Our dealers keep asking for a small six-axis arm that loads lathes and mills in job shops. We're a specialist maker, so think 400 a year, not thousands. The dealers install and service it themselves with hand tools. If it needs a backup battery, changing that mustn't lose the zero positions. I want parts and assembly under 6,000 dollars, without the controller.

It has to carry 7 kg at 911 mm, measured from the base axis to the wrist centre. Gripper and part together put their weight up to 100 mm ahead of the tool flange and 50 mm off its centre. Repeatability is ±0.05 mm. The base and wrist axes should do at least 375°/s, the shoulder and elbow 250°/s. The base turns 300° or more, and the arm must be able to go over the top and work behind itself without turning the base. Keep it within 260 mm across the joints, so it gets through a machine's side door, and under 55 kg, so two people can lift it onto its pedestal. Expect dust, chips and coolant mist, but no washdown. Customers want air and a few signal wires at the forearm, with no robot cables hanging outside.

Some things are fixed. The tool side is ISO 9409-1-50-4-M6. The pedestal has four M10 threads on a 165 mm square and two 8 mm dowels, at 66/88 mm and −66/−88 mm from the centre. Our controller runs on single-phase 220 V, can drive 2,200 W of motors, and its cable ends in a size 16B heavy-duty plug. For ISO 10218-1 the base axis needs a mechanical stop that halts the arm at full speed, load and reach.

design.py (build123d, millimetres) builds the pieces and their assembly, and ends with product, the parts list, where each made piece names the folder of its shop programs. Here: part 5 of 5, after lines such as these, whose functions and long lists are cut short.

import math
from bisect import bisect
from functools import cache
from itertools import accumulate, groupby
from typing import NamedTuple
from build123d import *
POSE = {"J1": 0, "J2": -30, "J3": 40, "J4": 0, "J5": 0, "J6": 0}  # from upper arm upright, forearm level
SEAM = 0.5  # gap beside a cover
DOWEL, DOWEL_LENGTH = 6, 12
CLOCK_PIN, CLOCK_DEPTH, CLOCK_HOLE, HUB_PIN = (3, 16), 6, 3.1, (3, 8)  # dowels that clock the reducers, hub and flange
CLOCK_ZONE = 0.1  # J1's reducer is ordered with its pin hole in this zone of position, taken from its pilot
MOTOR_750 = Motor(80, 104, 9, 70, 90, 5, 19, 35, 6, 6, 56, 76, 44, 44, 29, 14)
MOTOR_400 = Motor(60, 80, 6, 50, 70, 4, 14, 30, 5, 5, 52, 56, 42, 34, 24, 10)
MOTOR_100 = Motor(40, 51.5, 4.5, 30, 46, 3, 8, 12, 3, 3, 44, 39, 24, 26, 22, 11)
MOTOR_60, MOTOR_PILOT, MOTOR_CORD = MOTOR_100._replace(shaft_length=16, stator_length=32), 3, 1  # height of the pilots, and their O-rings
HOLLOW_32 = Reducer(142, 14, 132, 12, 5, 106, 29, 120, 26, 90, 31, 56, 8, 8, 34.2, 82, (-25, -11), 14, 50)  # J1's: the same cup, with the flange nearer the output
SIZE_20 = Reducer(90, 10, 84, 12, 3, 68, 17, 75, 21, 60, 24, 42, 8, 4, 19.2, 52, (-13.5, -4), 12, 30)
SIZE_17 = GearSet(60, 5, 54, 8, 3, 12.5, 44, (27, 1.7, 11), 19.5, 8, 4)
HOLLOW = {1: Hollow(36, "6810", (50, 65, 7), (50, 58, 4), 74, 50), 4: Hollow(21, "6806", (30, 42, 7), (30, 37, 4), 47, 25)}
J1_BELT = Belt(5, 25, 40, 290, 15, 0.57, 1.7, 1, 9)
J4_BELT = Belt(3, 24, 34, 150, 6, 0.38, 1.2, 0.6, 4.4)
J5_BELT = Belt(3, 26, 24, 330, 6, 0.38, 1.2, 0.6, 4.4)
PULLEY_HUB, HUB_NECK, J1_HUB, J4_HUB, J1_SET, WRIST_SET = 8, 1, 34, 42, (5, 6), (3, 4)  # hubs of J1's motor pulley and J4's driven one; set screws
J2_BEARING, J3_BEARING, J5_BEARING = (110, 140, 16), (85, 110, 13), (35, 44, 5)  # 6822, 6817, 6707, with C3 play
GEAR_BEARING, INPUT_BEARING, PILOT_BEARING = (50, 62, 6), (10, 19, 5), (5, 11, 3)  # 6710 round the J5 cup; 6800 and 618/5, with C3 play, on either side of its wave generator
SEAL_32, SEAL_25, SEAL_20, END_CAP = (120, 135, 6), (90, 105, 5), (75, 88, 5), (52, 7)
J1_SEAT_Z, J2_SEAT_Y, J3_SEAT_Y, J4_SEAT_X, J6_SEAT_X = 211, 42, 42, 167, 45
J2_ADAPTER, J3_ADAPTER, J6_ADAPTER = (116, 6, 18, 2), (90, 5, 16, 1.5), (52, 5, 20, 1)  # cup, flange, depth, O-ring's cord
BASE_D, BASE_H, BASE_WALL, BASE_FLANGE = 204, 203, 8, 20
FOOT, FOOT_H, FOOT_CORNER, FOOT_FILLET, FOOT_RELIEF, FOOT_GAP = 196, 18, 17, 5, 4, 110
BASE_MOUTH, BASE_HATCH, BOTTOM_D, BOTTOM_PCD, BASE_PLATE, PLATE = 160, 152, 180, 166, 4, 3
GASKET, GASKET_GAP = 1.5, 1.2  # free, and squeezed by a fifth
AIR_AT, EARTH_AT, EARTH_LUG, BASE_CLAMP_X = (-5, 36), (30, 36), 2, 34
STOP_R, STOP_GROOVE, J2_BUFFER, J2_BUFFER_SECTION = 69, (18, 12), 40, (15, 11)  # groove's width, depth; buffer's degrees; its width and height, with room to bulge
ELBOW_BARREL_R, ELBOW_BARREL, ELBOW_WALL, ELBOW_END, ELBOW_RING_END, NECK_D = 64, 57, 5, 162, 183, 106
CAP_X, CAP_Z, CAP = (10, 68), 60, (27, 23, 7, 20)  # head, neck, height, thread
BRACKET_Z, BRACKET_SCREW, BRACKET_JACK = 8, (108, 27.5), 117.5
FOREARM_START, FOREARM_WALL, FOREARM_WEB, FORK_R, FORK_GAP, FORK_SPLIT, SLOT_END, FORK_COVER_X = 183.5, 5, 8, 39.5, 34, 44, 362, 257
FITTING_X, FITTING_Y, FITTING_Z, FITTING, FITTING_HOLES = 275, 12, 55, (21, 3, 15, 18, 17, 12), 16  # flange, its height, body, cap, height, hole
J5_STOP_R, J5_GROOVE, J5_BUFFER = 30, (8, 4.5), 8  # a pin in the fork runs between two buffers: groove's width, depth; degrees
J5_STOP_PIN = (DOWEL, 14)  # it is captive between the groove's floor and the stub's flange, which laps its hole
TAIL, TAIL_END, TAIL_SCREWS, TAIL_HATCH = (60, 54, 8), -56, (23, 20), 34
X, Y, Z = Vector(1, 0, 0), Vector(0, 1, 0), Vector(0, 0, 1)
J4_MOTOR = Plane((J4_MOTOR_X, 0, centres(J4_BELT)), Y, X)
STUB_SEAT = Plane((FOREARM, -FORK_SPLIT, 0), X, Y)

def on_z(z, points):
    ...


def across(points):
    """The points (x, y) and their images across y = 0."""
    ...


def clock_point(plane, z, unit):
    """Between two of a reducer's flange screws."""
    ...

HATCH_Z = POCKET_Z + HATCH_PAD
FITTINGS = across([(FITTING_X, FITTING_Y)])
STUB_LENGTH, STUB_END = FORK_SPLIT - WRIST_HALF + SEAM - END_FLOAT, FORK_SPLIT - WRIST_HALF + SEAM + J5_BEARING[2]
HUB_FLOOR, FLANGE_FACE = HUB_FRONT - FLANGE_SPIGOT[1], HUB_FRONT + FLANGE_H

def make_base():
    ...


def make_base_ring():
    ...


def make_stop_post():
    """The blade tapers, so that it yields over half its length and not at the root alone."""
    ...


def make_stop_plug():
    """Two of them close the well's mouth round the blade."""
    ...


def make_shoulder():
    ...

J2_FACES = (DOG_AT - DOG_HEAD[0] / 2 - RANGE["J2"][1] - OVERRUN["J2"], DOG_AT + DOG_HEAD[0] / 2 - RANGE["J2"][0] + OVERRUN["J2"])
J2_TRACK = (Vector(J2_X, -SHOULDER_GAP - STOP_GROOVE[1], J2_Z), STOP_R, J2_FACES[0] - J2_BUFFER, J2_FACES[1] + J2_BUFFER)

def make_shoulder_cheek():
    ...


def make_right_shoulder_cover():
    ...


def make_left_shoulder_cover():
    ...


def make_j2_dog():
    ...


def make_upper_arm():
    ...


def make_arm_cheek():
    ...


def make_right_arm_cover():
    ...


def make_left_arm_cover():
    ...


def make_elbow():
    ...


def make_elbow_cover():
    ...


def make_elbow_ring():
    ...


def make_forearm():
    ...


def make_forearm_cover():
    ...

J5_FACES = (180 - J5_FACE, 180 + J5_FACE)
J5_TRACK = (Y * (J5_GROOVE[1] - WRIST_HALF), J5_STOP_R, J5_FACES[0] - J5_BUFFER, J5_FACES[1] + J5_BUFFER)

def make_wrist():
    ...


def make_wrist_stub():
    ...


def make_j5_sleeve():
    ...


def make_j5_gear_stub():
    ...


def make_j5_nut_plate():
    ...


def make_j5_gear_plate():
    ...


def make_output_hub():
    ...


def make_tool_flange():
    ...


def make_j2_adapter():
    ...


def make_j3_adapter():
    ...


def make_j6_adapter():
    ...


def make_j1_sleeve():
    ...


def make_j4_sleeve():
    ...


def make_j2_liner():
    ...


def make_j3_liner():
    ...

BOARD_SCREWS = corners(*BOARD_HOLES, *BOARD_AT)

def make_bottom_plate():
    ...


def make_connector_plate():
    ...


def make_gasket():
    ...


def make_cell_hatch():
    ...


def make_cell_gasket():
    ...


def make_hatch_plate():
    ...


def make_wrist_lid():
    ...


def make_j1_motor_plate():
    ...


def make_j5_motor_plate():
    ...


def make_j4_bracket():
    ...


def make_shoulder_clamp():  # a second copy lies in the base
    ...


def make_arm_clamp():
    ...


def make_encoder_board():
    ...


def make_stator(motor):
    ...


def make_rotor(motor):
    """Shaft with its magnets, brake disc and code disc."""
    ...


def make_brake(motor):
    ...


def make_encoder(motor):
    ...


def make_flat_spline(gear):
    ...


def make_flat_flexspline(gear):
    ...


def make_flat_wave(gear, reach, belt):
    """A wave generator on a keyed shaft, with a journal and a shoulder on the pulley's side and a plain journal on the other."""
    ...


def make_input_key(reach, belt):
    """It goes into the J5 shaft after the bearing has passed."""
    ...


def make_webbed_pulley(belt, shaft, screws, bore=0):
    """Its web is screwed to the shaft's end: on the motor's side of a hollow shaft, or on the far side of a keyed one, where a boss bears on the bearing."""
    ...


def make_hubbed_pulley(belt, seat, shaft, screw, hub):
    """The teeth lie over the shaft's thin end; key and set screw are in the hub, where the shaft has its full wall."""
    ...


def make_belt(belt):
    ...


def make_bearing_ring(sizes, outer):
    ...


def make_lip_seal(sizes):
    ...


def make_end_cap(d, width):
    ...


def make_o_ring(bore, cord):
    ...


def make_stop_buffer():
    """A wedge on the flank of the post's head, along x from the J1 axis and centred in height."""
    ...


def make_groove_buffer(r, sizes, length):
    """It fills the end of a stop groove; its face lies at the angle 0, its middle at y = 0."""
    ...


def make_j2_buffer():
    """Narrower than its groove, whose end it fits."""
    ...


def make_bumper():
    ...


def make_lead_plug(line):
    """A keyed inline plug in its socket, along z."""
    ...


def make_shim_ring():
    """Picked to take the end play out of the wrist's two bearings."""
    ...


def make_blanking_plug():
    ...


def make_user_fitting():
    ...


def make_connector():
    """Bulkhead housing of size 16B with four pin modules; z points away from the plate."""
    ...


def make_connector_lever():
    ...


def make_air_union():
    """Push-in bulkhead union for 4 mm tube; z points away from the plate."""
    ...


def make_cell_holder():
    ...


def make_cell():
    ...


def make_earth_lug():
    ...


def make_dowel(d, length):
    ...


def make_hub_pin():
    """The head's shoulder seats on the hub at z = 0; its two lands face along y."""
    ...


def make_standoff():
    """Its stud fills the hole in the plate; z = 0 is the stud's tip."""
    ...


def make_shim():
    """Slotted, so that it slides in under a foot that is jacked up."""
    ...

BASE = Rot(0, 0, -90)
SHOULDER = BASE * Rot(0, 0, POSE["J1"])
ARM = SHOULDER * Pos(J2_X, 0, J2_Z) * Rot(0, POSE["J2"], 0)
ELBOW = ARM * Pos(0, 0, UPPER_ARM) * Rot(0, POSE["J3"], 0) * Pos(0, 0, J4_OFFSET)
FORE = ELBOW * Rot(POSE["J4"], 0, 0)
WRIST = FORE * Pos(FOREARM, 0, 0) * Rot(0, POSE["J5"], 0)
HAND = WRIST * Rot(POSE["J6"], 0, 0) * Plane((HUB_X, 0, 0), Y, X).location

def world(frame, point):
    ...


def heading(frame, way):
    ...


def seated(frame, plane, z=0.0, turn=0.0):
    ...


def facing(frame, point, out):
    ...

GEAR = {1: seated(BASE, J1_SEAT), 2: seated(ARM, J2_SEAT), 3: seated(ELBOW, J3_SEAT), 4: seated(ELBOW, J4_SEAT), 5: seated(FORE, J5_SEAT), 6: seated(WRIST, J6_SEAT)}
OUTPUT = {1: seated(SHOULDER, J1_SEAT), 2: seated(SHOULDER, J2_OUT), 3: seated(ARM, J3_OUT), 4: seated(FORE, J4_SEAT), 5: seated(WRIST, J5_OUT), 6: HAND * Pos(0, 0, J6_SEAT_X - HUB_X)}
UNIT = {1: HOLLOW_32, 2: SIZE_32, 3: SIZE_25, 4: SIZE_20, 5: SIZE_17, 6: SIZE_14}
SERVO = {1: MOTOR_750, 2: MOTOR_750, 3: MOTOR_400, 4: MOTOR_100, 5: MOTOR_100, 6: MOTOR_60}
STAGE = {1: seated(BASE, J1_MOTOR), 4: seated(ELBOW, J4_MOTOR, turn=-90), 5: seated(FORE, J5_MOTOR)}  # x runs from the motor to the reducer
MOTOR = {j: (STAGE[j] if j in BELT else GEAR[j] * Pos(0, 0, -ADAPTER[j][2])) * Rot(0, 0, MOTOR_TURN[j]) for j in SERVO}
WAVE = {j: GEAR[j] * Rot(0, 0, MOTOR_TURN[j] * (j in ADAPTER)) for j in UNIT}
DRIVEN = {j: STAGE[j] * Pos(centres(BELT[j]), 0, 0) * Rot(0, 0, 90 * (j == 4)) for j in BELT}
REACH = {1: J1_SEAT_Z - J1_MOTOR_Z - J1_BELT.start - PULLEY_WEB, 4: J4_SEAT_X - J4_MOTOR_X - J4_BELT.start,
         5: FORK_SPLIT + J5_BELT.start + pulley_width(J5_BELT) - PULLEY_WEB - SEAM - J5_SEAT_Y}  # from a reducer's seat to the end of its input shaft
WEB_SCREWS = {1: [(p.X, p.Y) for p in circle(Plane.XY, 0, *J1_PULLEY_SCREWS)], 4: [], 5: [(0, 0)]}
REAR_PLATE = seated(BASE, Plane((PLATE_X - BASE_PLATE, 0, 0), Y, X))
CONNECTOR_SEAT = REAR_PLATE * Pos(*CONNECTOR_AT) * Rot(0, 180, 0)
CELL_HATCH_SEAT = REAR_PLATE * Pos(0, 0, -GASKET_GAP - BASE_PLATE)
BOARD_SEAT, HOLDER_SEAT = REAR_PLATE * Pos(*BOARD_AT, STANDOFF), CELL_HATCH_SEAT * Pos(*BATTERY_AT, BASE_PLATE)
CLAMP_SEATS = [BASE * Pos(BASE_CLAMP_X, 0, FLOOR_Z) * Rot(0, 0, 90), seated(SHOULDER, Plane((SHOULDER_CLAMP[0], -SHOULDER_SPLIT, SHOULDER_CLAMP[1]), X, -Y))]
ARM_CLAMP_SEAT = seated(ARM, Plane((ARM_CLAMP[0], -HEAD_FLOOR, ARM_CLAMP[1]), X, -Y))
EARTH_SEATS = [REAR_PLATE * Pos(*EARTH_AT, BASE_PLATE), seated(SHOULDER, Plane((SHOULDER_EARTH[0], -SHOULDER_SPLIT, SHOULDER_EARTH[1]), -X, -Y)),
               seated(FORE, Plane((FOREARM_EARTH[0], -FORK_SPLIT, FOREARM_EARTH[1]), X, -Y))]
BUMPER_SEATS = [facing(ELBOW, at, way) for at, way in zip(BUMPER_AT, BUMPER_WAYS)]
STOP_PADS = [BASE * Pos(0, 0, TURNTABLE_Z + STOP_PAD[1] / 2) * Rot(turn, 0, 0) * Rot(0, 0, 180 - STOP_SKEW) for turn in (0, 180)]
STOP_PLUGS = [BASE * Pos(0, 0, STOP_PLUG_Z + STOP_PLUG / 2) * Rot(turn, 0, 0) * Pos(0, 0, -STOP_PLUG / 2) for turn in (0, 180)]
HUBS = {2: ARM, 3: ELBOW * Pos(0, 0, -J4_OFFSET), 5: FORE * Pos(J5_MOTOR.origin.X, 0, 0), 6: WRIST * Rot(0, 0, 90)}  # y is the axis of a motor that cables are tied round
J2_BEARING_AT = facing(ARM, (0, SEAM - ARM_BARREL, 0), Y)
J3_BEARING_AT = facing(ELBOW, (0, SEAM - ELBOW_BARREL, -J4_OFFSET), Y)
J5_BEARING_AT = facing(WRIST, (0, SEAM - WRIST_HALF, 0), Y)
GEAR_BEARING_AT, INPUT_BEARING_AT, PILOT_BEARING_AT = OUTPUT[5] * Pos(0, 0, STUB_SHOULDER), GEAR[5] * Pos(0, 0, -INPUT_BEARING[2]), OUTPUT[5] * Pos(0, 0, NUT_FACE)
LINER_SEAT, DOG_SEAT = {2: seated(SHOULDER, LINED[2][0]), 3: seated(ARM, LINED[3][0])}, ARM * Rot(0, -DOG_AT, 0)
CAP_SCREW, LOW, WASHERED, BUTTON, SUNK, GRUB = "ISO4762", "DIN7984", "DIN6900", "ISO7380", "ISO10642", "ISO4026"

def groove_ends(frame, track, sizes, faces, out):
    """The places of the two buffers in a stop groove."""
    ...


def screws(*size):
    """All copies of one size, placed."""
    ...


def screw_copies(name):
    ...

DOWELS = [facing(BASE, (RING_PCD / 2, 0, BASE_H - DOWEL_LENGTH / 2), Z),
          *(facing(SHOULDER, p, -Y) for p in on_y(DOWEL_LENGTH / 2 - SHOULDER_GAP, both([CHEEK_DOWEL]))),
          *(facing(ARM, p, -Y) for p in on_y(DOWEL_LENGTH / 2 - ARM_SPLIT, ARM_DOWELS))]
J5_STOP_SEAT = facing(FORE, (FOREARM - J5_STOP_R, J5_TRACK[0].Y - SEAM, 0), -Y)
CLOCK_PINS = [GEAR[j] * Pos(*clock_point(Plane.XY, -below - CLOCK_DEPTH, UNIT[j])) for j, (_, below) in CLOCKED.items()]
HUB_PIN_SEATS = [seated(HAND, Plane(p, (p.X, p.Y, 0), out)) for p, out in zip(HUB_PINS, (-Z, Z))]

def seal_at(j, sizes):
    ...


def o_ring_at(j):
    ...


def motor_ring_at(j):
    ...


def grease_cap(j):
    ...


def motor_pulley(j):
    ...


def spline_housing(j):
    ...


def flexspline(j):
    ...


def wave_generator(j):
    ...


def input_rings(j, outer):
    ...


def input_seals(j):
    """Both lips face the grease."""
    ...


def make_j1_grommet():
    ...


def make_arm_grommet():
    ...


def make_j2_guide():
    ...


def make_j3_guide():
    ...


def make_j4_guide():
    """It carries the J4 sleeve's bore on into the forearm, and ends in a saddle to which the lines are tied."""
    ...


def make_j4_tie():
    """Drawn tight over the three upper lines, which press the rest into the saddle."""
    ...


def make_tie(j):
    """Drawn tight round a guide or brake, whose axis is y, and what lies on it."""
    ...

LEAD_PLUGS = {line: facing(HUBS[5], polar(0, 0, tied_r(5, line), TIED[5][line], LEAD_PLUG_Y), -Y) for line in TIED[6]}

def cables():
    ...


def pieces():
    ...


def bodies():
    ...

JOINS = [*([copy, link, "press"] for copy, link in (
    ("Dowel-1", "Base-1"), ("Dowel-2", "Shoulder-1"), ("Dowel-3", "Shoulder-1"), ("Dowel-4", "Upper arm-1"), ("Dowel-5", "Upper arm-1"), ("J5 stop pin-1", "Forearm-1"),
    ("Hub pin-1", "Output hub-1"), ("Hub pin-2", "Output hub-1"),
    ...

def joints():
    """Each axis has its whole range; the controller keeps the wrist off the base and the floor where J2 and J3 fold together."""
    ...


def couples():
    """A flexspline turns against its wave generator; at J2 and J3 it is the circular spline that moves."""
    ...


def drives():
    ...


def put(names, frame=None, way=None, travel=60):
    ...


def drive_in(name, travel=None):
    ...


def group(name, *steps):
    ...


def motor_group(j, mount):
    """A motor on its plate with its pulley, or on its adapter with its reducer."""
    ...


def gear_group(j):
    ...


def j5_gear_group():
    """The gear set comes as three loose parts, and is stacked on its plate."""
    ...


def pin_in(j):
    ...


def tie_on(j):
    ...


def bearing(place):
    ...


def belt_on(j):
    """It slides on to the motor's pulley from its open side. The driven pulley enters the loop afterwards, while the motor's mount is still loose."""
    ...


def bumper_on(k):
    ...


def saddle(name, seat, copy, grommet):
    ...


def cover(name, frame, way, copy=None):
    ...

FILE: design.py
def order():
    return [
        put("Base"), put("Dowel-1", BASE, Z),
        motor_group(1, "J1 motor plate"), {"put": ["@J1 drive"], "path": [Z * 1, heading(BASE, X * 45), Z * 220]},
        put("Base ring", BASE, Z), drive_in("base ring"), pin_in(1), gear_group(1), put("@J1 reducer", BASE, Z, 100), drive_in("J1 flange"),
        drive_in("J1 jack", 80), drive_in("J1 motor plate", 180),
        group("stop", put("Stop post"), *(put(f"Stop buffer-{k + 1}", seat, -Y) for k, seat in enumerate(STOP_PADS))), put("@stop", BASE, Z, 130),
        {"put": screw_copies("stop"), "path": [Z * -42, heading(BASE, X * -80)]},
        *({"put": [f"Stop plug-{k + 1}"], "path": [Z * 12, heading(seat, Y * 90)]} for k, seat in enumerate(STOP_PLUGS)),
        put("J1 sleeve", BASE, Z, 120),
        group("shoulder", put("Shoulder"), put("Lip seal 120-1", SHOULDER, -Z), put("Lip seal 120-2", SHOULDER, -Y), put(["Dowel-2", "Dowel-3"], SHOULDER, -Y)),
        put("@shoulder", SHOULDER, Z), drive_in("J1 output"), put("Hatch plate", SHOULDER, Z), drive_in("hatch"),
        group("upper arm", put("Upper arm"), put(bearing("J2"), ARM, -Y), put("J2 dog", ARM, -Y), drive_in("J2 dog"),
              pin_in(2), motor_group(2, "J2 adapter"), put("@J2 drive", ARM, Y, 200), drive_in("J2 flange"),
              put("Lip seal 90", ARM, -Y), put(["Dowel-4", "Dowel-5"], ARM, -Y)),
        put("@upper arm", ARM, -Y, 220), drive_in("J2 output"), tie_on(2),
        group("shoulder cheek", put("Shoulder cheek"), put(["J2 buffer-1", "J2 buffer-2"], SHOULDER, Y), put("J2 liner", SHOULDER, -Y), drive_in("J2 liner")),
        *cover("Shoulder cheek", SHOULDER, -Y, "@shoulder cheek"),
        group("elbow", put("Elbow"), *bumper_on(1), *bumper_on(2), put(bearing("J3"), ELBOW, -Y), pin_in(3), motor_group(3, "J3 adapter"), put("@J3 drive", ELBOW, Y, 180), drive_in("J3 flange"),
              put(["J4 shim-1", "J4 shim-2"], ELBOW, Z), motor_group(4, "J4 bracket"), put("@J4 drive", ELBOW, Z, 80),
              {"put": ["J4 belt-1"], "path": [heading(ELBOW, X * 7.5), heading(ELBOW, Z * 100)]},
              pin_in(4), put("Elbow ring", ELBOW, X), gear_group(4), put("@J4 reducer", ELBOW, X, 80), drive_in("J4 flange"), drive_in("J4 jack"), drive_in("J4 bracket")),
        put("@elbow", ARM, -Y, 160), drive_in("J3 output"), tie_on(3),
        group("arm cheek", put("Arm cheek"), put("J3 liner", ARM, -Y), drive_in("J3 liner")), *cover("Arm cheek", ARM, -Y, "@arm cheek"), drive_in("arm cheek's rear"),
        group("forearm", put("Forearm"), put("Lip seal 75", FORE, -X), put("J4 sleeve", FORE, -X)), put("@forearm", FORE, X, 100), drive_in("J4 output", 300),
        put("J4 guide", FORE, X, 300), drive_in("J4 guide", 300), tie_on(4), put("End cap", FORE, X, 130),
        group("wrist", put("Wrist"), put(bearing("J5"), WRIST, -Y), put(["J5 buffer-1", "J5 buffer-2"], WRIST, -Y), put(bearing("J5 gear"), WRIST, Y),
              pin_in(6), *cover("Wrist lid", WRIST, -X)), put("@wrist", FORE, X, 120),
        j5_gear_group(), put("@J5 gear", FORE, Y), drive_in("J5 gear plate"), drive_in("J5 output", 100), put("J5 stop pin", FORE, -Y),
        group("stub", put("Wrist stub"), put("J5 sleeve", FORE, -Y), put("J5 shim ring", FORE, Y)), put("@stub", FORE, -Y), drive_in("stub"),
        motor_group(5, "J5 motor plate"), put("@J5 drive", FORE, Y, 120), belt_on(5), put("J5 driven pulley", FORE, Y), drive_in("J5 hub"), drive_in("J5 motor plate"),
        motor_group(6, "J6 adapter"), put("@J6 drive", WRIST, X, 120), drive_in("J6 flange"),
        group("hub", put("Output hub"), put("Hub pin-1", HAND, -Z), put("Hub pin-2", HAND, Z)), put("@hub", HAND, Z), drive_in("J6 output"), *cover("Tool flange", HAND, Z),
        put(["Signal socket", "Air coupling"], FORE, Z), drive_in("fittings"),
        put(["J6 lead plug", "J6 encoder plug"], FORE, -Y), tie_on(5), put("Earth lug-3", FORE, -Y), drive_in("forearm earth"),
        *saddle("arm clamp", ARM_CLAMP_SEAT, "Arm clamp", "Arm grommet"),
        *saddle("shoulder clamp", CLAMP_SEATS[1], "Shoulder clamp-2", "J1 grommet-2"), put("Earth lug-2", SHOULDER, -Y), drive_in("shoulder earth"),
        group("floor", put("Bottom plate"), *saddle("base clamp", CLAMP_SEATS[0], "Shoulder clamp-1", "J1 grommet-1")), put("@floor", BASE, -Z), drive_in("bottom plate"),
        group("rear plate", put("Connector plate"), put([f"Standoff-{k}" for k in (1, 2, 3, 4)], REAR_PLATE, Z),
              put(["Connector", "Connector lever-1", "Connector lever-2"], REAR_PLATE, -Z), drive_in("connector"), put("Air union", REAR_PLATE, -Z),
              put("Encoder board", REAR_PLATE, Z), drive_in("board"), put("Earth lug", REAR_PLATE, Z), drive_in("earth")),
        put("Gasket", BASE, -X), put("@rear plate", BASE, -X), drive_in("connector plate"),
        group("cell hatch", put("Cell hatch"), *cover("Cell holder", REAR_PLATE, Z), put("Backup cell", REAR_PLATE, Z)),
        put("Cell gasket", BASE, -X), *cover("Cell hatch", BASE, -X, "@cell hatch"),
        *cover("Left shoulder cover", SHOULDER, Y), *cover("Right shoulder cover", SHOULDER, -Y), *cover("Left arm cover", ARM, Y), *cover("Right arm cover", ARM, -Y),
        *cover("Elbow cover", ELBOW, Z), put(["Blanking plug-1", "Blanking plug-2"], ELBOW, Z),
        *cover("Left forearm cover", FORE, Y, "Forearm cover-1"), *cover("Right forearm cover", FORE, -Y, "Forearm cover-2"),
    ]


SHOW = [{"move": dict(zip(POSE, angles)), "seconds": seconds} for angles, seconds in (
    ((-55, 45, -20, 0, 55, 0), 1.1), ((-55, 75, -25, 0, 30, 90), 0.7), ((-55, 40, -25, 0, 65, 90), 0.6), ((20, 15, -45, 95, -60, -120), 1.2),
    ((70, 55, -35, 95, 45, -200), 1), ((70, 75, -65, 95, 45, 180), 0.7), ((0, 0, 0, 0, 0, 0), 1.2))]


if __name__ == "__main__":
    forearm_cover, dowel, standoff, lever, blanking_plug = make_forearm_cover(), make_dowel(DOWEL, DOWEL_LENGTH), make_standoff(), make_connector_lever(), make_blanking_plug()
    seal_32, clamp, grommet, earth_lug, shim = make_lip_seal(SEAL_32), make_shoulder_clamp(), make_j1_grommet(), make_earth_lug(), make_shim()
    j2_buffer, j5_buffer = make_j2_buffer(), make_groove_buffer(J5_STOP_R, J5_GROOVE, J5_BUFFER)
    assembly = Compound(children=[
        BASE * make_base(),  # Base-1
        BASE * Pos(0, 0, FOOT_RELIEF) * make_bottom_plate(),  # Bottom plate-1
        BASE * Pos(0, 0, BASE_H) * make_base_ring(),  # Base ring-1
        BASE * make_stop_post(),  # Stop post-1
        *[seat * make_stop_buffer() for seat in STOP_PADS],  # Stop buffer
        *[seat * make_stop_plug() for seat in STOP_PLUGS],  # Stop plug
        REAR_PLATE * make_connector_plate(),  # Connector plate-1
        REAR_PLATE * Pos(0, 0, BASE_PLATE - (GASKET - GASKET_GAP) / 2) * make_gasket(),  # Gasket-1
        CONNECTOR_SEAT * make_connector(),  # Connector-1
        *[CONNECTOR_SEAT * Rot(0, 0, turn) * lever for turn in (0, 180)],  # Connector lever

        REAR_PLATE * Pos(*AIR_AT) * Rot(0, 180, 0) * make_air_union(),  # Air union-1
        *[seat * earth_lug for seat in EARTH_SEATS],  # Earth lug
        *[REAR_PLATE * Pos(*p) * standoff for p in BOARD_SCREWS],  # Standoff
        BOARD_SEAT * make_encoder_board(),  # Encoder board-1
        CELL_HATCH_SEAT * make_cell_hatch(),  # Cell hatch-1
        CELL_HATCH_SEAT * Pos(0, 0, BASE_PLATE - (GASKET - GASKET_GAP) / 2) * make_cell_gasket(),  # Cell gasket-1
        HOLDER_SEAT * make_cell_holder(),  # Cell holder-1
        HOLDER_SEAT * make_cell(),  # Backup cell-1
        STAGE[1] * make_j1_motor_plate(),  # J1 motor plate-1
        SHOULDER * make_shoulder(),  # Shoulder-1
        SHOULDER * make_shoulder_cheek(),  # Shoulder cheek-1
        *[seat * j2_buffer for seat in groove_ends(SHOULDER, J2_TRACK, J2_BUFFER_SECTION, J2_FACES, Y)],  # J2 buffer
        SHOULDER * make_right_shoulder_cover(),  # Right shoulder cover-1
        SHOULDER * make_left_shoulder_cover(),  # Left shoulder cover-1
        SHOULDER * Pos(0, 0, HATCH_Z) * make_hatch_plate(),  # Hatch plate-1
        *[seat * clamp for seat in CLAMP_SEATS],  # Shoulder clamp
        *[seat * grommet for seat in CLAMP_SEATS],  # J1 grommet
        OUTPUT[1] * Pos(0, 0, HOLLOW_32.length) * make_j1_sleeve(),  # J1 sleeve-1
        ARM * make_upper_arm(),  # Upper arm-1
        DOG_SEAT * make_j2_dog(),  # J2 dog-1
        ARM * make_arm_cheek(),  # Arm cheek-1
        ARM * make_right_arm_cover(),  # Right arm cover-1
        ARM * make_left_arm_cover(),  # Left arm cover-1
        ARM_CLAMP_SEAT * make_arm_clamp(),  # Arm clamp-1
        ARM_CLAMP_SEAT * make_arm_grommet(),  # Arm grommet-1
        *[seat * make_bumper() for seat in BUMPER_SEATS],  # J3 bumper
        HUBS[2] * make_j2_guide(),  # J2 guide-1
        HUBS[3] * make_j3_guide(),  # J3 guide-1
        FORE * make_j4_guide(),  # J4 guide-1
        LINER_SEAT[2] * make_j2_liner(),  # J2 liner-1
        LINER_SEAT[3] * make_j3_liner(),  # J3 liner-1
        HUBS[2] * make_tie(2),  # J2 tie-1
        HUBS[3] * make_tie(3),  # J3 tie-1
        FORE * make_j4_tie(),  # J4 tie-1
        HUBS[5] * make_tie(5),  # J5 tie-1
        HUBS[6] * make_tie(6),  # J6 tie-1
        LEAD_PLUGS["J6 power"] * make_lead_plug("J6 power"),  # J6 lead plug-1
        LEAD_PLUGS["J6 encoder"] * make_lead_plug("J6 encoder"),  # J6 encoder plug-1
        GEAR[2] * make_j2_adapter(),  # J2 adapter-1
        ELBOW * make_elbow(),  # Elbow-1
        ELBOW * make_elbow_cover(),  # Elbow cover-1
        *[ELBOW * Pos(x, 0, CAP_Z) * blanking_plug for x in CAP_X],  # Blanking plug
        GEAR[4] * Pos(0, 0, ELBOW_END - J4_SEAT_X) * make_elbow_ring(),  # Elbow ring-1
        GEAR[3] * make_j3_adapter(),  # J3 adapter-1
        seated(ELBOW, J4_MOTOR) * make_j4_bracket(),  # J4 bracket-1
        *[ELBOW * Pos(p) * shim for p in on_z(BRACKET_Z, across([BRACKET_SCREW]))],  # J4 shim
        OUTPUT[4] * Pos(0, 0, SIZE_20.length) * make_j4_sleeve(),  # J4 sleeve-1
        FORE * make_forearm(),  # Forearm-1
        *[FORE * Rot(turn, 0, 0) * forearm_cover for turn in (0, 180)],  # Forearm cover
        FORE * Pos(*FITTINGS[1], FITTING_Z) * make_user_fitting(),  # Signal socket-1
        FORE * Pos(*FITTINGS[0], FITTING_Z) * make_user_fitting(),  # Air coupling-1
        facing(FORE, (SLOT_END - SEAM, 0, 0), X) * make_end_cap(*END_CAP),  # End cap-1
        STAGE[5] * make_j5_motor_plate(),  # J5 motor plate-1
        seated(FORE, STUB_SEAT) * make_wrist_stub(),  # Wrist stub-1
        seated(FORE, STUB_SEAT) * make_j5_sleeve(),  # J5 sleeve-1
        seated(FORE, STUB_SEAT, STUB_LENGTH) * make_shim_ring(),  # J5 shim ring-1
        GEAR[5] * make_j5_gear_plate(),  # J5 gear plate-1
        GEAR[5] * make_j5_gear_stub(),  # J5 gear stub-1
        OUTPUT[5] * make_j5_nut_plate(),  # J5 nut plate-1
        WRIST * make_wrist(),  # Wrist-1
        *[seat * j5_buffer for seat in groove_ends(WRIST, J5_TRACK, J5_GROOVE, J5_FACES, -Y)],  # J5 buffer
        seated(WRIST, Plane((TAIL_END, 0, 0), Y, -X)) * make_wrist_lid(),  # Wrist lid-1
        GEAR[6] * make_j6_adapter(),  # J6 adapter-1
        HAND * make_output_hub(),  # Output hub-1
        HAND * make_tool_flange(),  # Tool flange-1
        *[MOTOR[j] * make_stator(MOTOR_750) for j in (1, 2)],  # Stator 750 W
        *[MOTOR[j] * make_rotor(MOTOR_750) for j in (1, 2)],  # Rotor 750 W
        *[MOTOR[j] * make_brake(MOTOR_750) for j in (1, 2)],  # Brake 750 W
        *[MOTOR[j] * make_encoder(MOTOR_750) for j in (1, 2)],  # Encoder 750 W
        MOTOR[3] * make_stator(MOTOR_400),  # Stator 400 W-1
        MOTOR[3] * make_rotor(MOTOR_400),  # Rotor 400 W-1
        MOTOR[3] * make_brake(MOTOR_400),  # Brake 400 W-1
        MOTOR[3] * make_encoder(MOTOR_400),  # Encoder 400 W-1
        *[MOTOR[j] * make_stator(MOTOR_100) for j in (4, 5)],  # Stator 100 W
        *[MOTOR[j] * make_rotor(MOTOR_100) for j in (4, 5)],  # Rotor 100 W
        *[MOTOR[j] * make_brake(MOTOR_100) for j in (4, 5)],  # Brake 100 W
        *[MOTOR[j] * make_encoder(MOTOR_100) for j in (4, 5)],  # Encoder 100 W
        MOTOR[6] * make_stator(MOTOR_60),  # Stator 60 W-1
        MOTOR[6] * make_rotor(MOTOR_60),  # Rotor 60 W-1
        MOTOR[6] * make_brake(MOTOR_60),  # Brake 60 W-1
        MOTOR[6] * make_encoder(MOTOR_60),  # Encoder 60 W-1
        spline_housing(1),  # J1 circular spline-1
        flexspline(1),  # J1 flexspline-1
        wave_generator(1),  # J1 wave generator-1
        spline_housing(2),  # J2 circular spline-1
        flexspline(2),  # J2 flexspline-1
        wave_generator(2),  # J2 wave generator-1
        spline_housing(3),  # J3 circular spline-1
        flexspline(3),  # J3 flexspline-1
        wave_generator(3),  # J3 wave generator-1
        spline_housing(4),  # J4 circular spline-1
        flexspline(4),  # J4 flexspline-1
        wave_generator(4),  # J4 wave generator-1
        GEAR[5] * make_flat_spline(SIZE_17),  # J5 circular spline-1
        OUTPUT[5] * make_flat_flexspline(SIZE_17),  # J5 flexspline-1
        WAVE[5] * make_flat_wave(SIZE_17, REACH[5], J5_BELT),  # J5 wave generator-1
        WAVE[5] * make_input_key(REACH[5], J5_BELT),  # J5 key-1
        spline_housing(6),  # J6 circular spline-1
        flexspline(6),  # J6 flexspline-1
        wave_generator(6),  # J6 wave generator-1
        motor_pulley(1),  # J1 motor pulley-1
        DRIVEN[1] * make_webbed_pulley(J1_BELT, HOLLOW[1].pulley_seat, WEB_SCREWS[1], HOLLOW[1].bore),  # J1 driven pulley-1
        STAGE[1] * make_belt(J1_BELT),  # J1 belt-1
        motor_pulley(4),  # J4 motor pulley-1
        DRIVEN[4] * make_hubbed_pulley(J4_BELT, HOLLOW[4].pulley_seat, SIZE_20.hub, WRIST_SET, J4_HUB),  # J4 driven pulley-1
        STAGE[4] * make_belt(J4_BELT),  # J4 belt-1
        motor_pulley(5),  # J5 motor pulley-1
        DRIVEN[5] * make_webbed_pulley(J5_BELT, INPUT_BEARING[0], WEB_SCREWS[5]),  # J5 driven pulley-1
        STAGE[5] * make_belt(J5_BELT),  # J5 belt-1
        J2_BEARING_AT * make_bearing_ring(J2_BEARING, True),  # J2 bearing outer ring-1
        J2_BEARING_AT * make_bearing_ring(J2_BEARING, False),  # J2 bearing inner ring-1
        J3_BEARING_AT * make_bearing_ring(J3_BEARING, True),  # J3 bearing outer ring-1
        J3_BEARING_AT * make_bearing_ring(J3_BEARING, False),  # J3 bearing inner ring-1
        J5_BEARING_AT * make_bearing_ring(J5_BEARING, True),  # J5 bearing outer ring-1
        J5_BEARING_AT * make_bearing_ring(J5_BEARING, False),  # J5 bearing inner ring-1
        GEAR_BEARING_AT * make_bearing_ring(GEAR_BEARING, True),  # J5 gear bearing outer ring-1
        GEAR_BEARING_AT * make_bearing_ring(GEAR_BEARING, False),  # J5 gear bearing inner ring-1
        INPUT_BEARING_AT * make_bearing_ring(INPUT_BEARING, True),  # J5 input bearing outer ring-1
        INPUT_BEARING_AT * make_bearing_ring(INPUT_BEARING, False),  # J5 input bearing inner ring-1
        PILOT_BEARING_AT * make_bearing_ring(PILOT_BEARING, True),  # J5 pilot bearing outer ring-1
        PILOT_BEARING_AT * make_bearing_ring(PILOT_BEARING, False),  # J5 pilot bearing inner ring-1
        *input_rings(1, True),  # J1 input bearing outer ring
        *input_rings(1, False),  # J1 input bearing inner ring
        *input_seals(1),  # J1 input seal
        *input_rings(4, True),  # J4 input bearing outer ring
        *input_rings(4, False),  # J4 input bearing inner ring
        *input_seals(4),  # J4 input seal
        *[seal_at(j, SEAL_32) * seal_32 for j in (1, 2)],  # Lip seal 120
        seal_at(3, SEAL_25) * make_lip_seal(SEAL_25),  # Lip seal 90-1
        seal_at(4, SEAL_20) * make_lip_seal(SEAL_20),  # Lip seal 75-1
        o_ring_at(2) * make_o_ring(UNIT[2].pilot, J2_ADAPTER[3]),  # J2 O-ring-1
        motor_ring_at(2) * make_o_ring(SERVO[2].pilot, MOTOR_CORD),  # J2 motor O-ring-1
        grease_cap(2),  # J2 grease cap-1
        o_ring_at(3) * make_o_ring(UNIT[3].pilot, J3_ADAPTER[3]),  # J3 O-ring-1
        motor_ring_at(3) * make_o_ring(SERVO[3].pilot, MOTOR_CORD),  # J3 motor O-ring-1
        grease_cap(3),  # J3 grease cap-1
        o_ring_at(6) * make_o_ring(UNIT[6].pilot, J6_ADAPTER[3]),  # J6 O-ring-1
        motor_ring_at(6) * make_o_ring(SERVO[6].pilot, MOTOR_CORD),  # J6 motor O-ring-1
        grease_cap(6),  # J6 grease cap-1
        *[at * dowel for at in DOWELS],  # Dowel
        J5_STOP_SEAT * make_dowel(*J5_STOP_PIN),  # J5 stop pin-1
        *[at * make_dowel(*CLOCK_PIN) for at in CLOCK_PINS],  # Clocking pin
        *[at * make_hub_pin() for at in HUB_PIN_SEATS],  # Hub pin
        *screws(SUNK, 3, 8),  # Countersunk screw M3x8
        *screws(SUNK, 3, 14),  # Countersunk screw M3x14
        *screws(SUNK, 4, 10),  # Countersunk screw M4x10
        *screws(SUNK, 4, 12),  # Countersunk screw M4x12
        *screws(GRUB, 3, 4),  # Set screw M3x4
        *screws(GRUB, 3, 10),  # Set screw M3x10
        *screws(GRUB, 5, 6),  # Set screw M5x6
        *screws(CAP_SCREW, 3, 8),  # Cap screw M3x8
        *screws(CAP_SCREW, 3, 10),  # Cap screw M3x10
        *screws(CAP_SCREW, 3, 12),  # Cap screw M3x12
        *screws(CAP_SCREW, 3, 20),  # Cap screw M3x20
        *screws(CAP_SCREW, 3, 25),  # Cap screw M3x25
        *screws(CAP_SCREW, 4, 6),  # Cap screw M4x6
        *screws(CAP_SCREW, 4, 8),  # Cap screw M4x8
        *screws(CAP_SCREW, 4, 10),  # Cap screw M4x10
        *screws(CAP_SCREW, 4, 12),  # Cap screw M4x12
        *screws(CAP_SCREW, 4, 16),  # Cap screw M4x16
        *screws(CAP_SCREW, 4, 25),  # Cap screw M4x25
        *screws(CAP_SCREW, 4, 40),  # Cap screw M4x40
        *screws(CAP_SCREW, 5, 12),  # Cap screw M5x12
        *screws(CAP_SCREW, 5, 16),  # Cap screw M5x16
        *screws(CAP_SCREW, 5, 25),  # Cap screw M5x25
        *screws(CAP_SCREW, 5, 30),  # Cap screw M5x30
        *screws(CAP_SCREW, 6, 16),  # Cap screw M6x16
        *screws(CAP_SCREW, 6, 20),  # Cap screw M6x20
        *screws(CAP_SCREW, 8, 20),  # Cap screw M8x20
        *screws(LOW, 8, 16),  # Low head screw M8x16
        *screws(CAP_SCREW, 10, 20),  # Cap screw M10x20
        *screws(WASHERED, 3, 10),  # Washer screw M3x10
        *screws(WASHERED, 6, 25),  # Washer screw M6x25
        *screws(WASHERED, 8, 20),  # Washer screw M8x20
        *screws(WASHERED, 8, 30),  # Washer screw M8x30
        *screws(WASHERED, 10, 40),  # Washer screw M10x40
        *screws(BUTTON, 2.5, 8),  # Button screw M2.5x8
        *screws(BUTTON, 3, 6),  # Button screw M3x6
        *screws(BUTTON, 4, 10),  # Button screw M4x10
        *screws(BUTTON, 4, 12),  # Button screw M4x12
    ])

    product = {
        "name": "Six-axis industrial robot arm, 7 kg, 911 mm",
        "yearly": 400,
        "pieces": pieces(),
        "bodies": bodies(),
        "joins": JOINS,
        "joints": joints(),
        "couples": couples(),
        "drives": drives(),
        "tools": [{"on": "Tool flange-1", "at": world(HAND, Z * FLANGE_FACE), "payload_kg": 7}],
        # Supplies, all from the controller (220 V single phase, 3 kVA), which is a cabinet of its own, through the four modules of the 16B connector:
        #   six servo drives, 0 to 220 V three-phase: J1 and J2 4 A (12 A peak) on the 16 A module; J3 2.3 A (7 A peak), J4 and J5 1 A (3.3 A peak)
        #   and J6 0.7 A (2.1 A peak) on the first 10 A module;
        #   six brake outputs, 24 V, 0.5 A for J1 and J2, 0.4 A for J3, 0.3 A for J4 to J6, and 24 V, 1 A with four signal cores to the forearm's socket, on the second.
        #   Drive and brake reach each motor's keyed plug through its power cable (U, V, W, earth, two brake cores: 0.75 mm2 for J1 and J2, 0.5 for J3, 0.25 for J4 to J6);
        #   5 V, 0.6 A and six RS-485 pairs, by the screened module and a screened ribbon to the encoder board, and from there by one screened cable to each encoder.
        #   Air, 6 bar, runs from the rear union to the forearm's coupling.
        # The 3.6 V cell keeps the encoders' turn counts (0.4 mA) through the board's fuse and diode; it is changed through its own hatch, with the board's lamp lit.
        # Earth: rear plate, shoulder and forearm each have a 1.5 mm2 lead and a screw of their own (0.04 ohm to the forearm). The other links are bonded by
        # their motors' earth cores and flanges; in J6's wrist lead that core is 0.75 mm2, and its socket is strapped to the forearm's screw.
        # The stop buttons of controller and pendant take the torque off all six drives and drop the brake outputs.
        "cables": cables(),
        "tolerances": {"J1 circular spline": {"features": [{"at": tuple(*clock_point(Plane.XY, CLOCK_DEPTH / 2, HOLLOW_32)), "d": CLOCK_HOLE, "position": CLOCK_ZONE}]}},
        "order": order(),
        "show": SHOW,
        "stands": False,
        "mounted": ["Base-1"],
        "spec": {"grams": 48000, "volts": 220, "watts": 2200, "mates": [["Tool flange-1", "PCD 50"], ["Base-1", "holes 165"]]},
    }
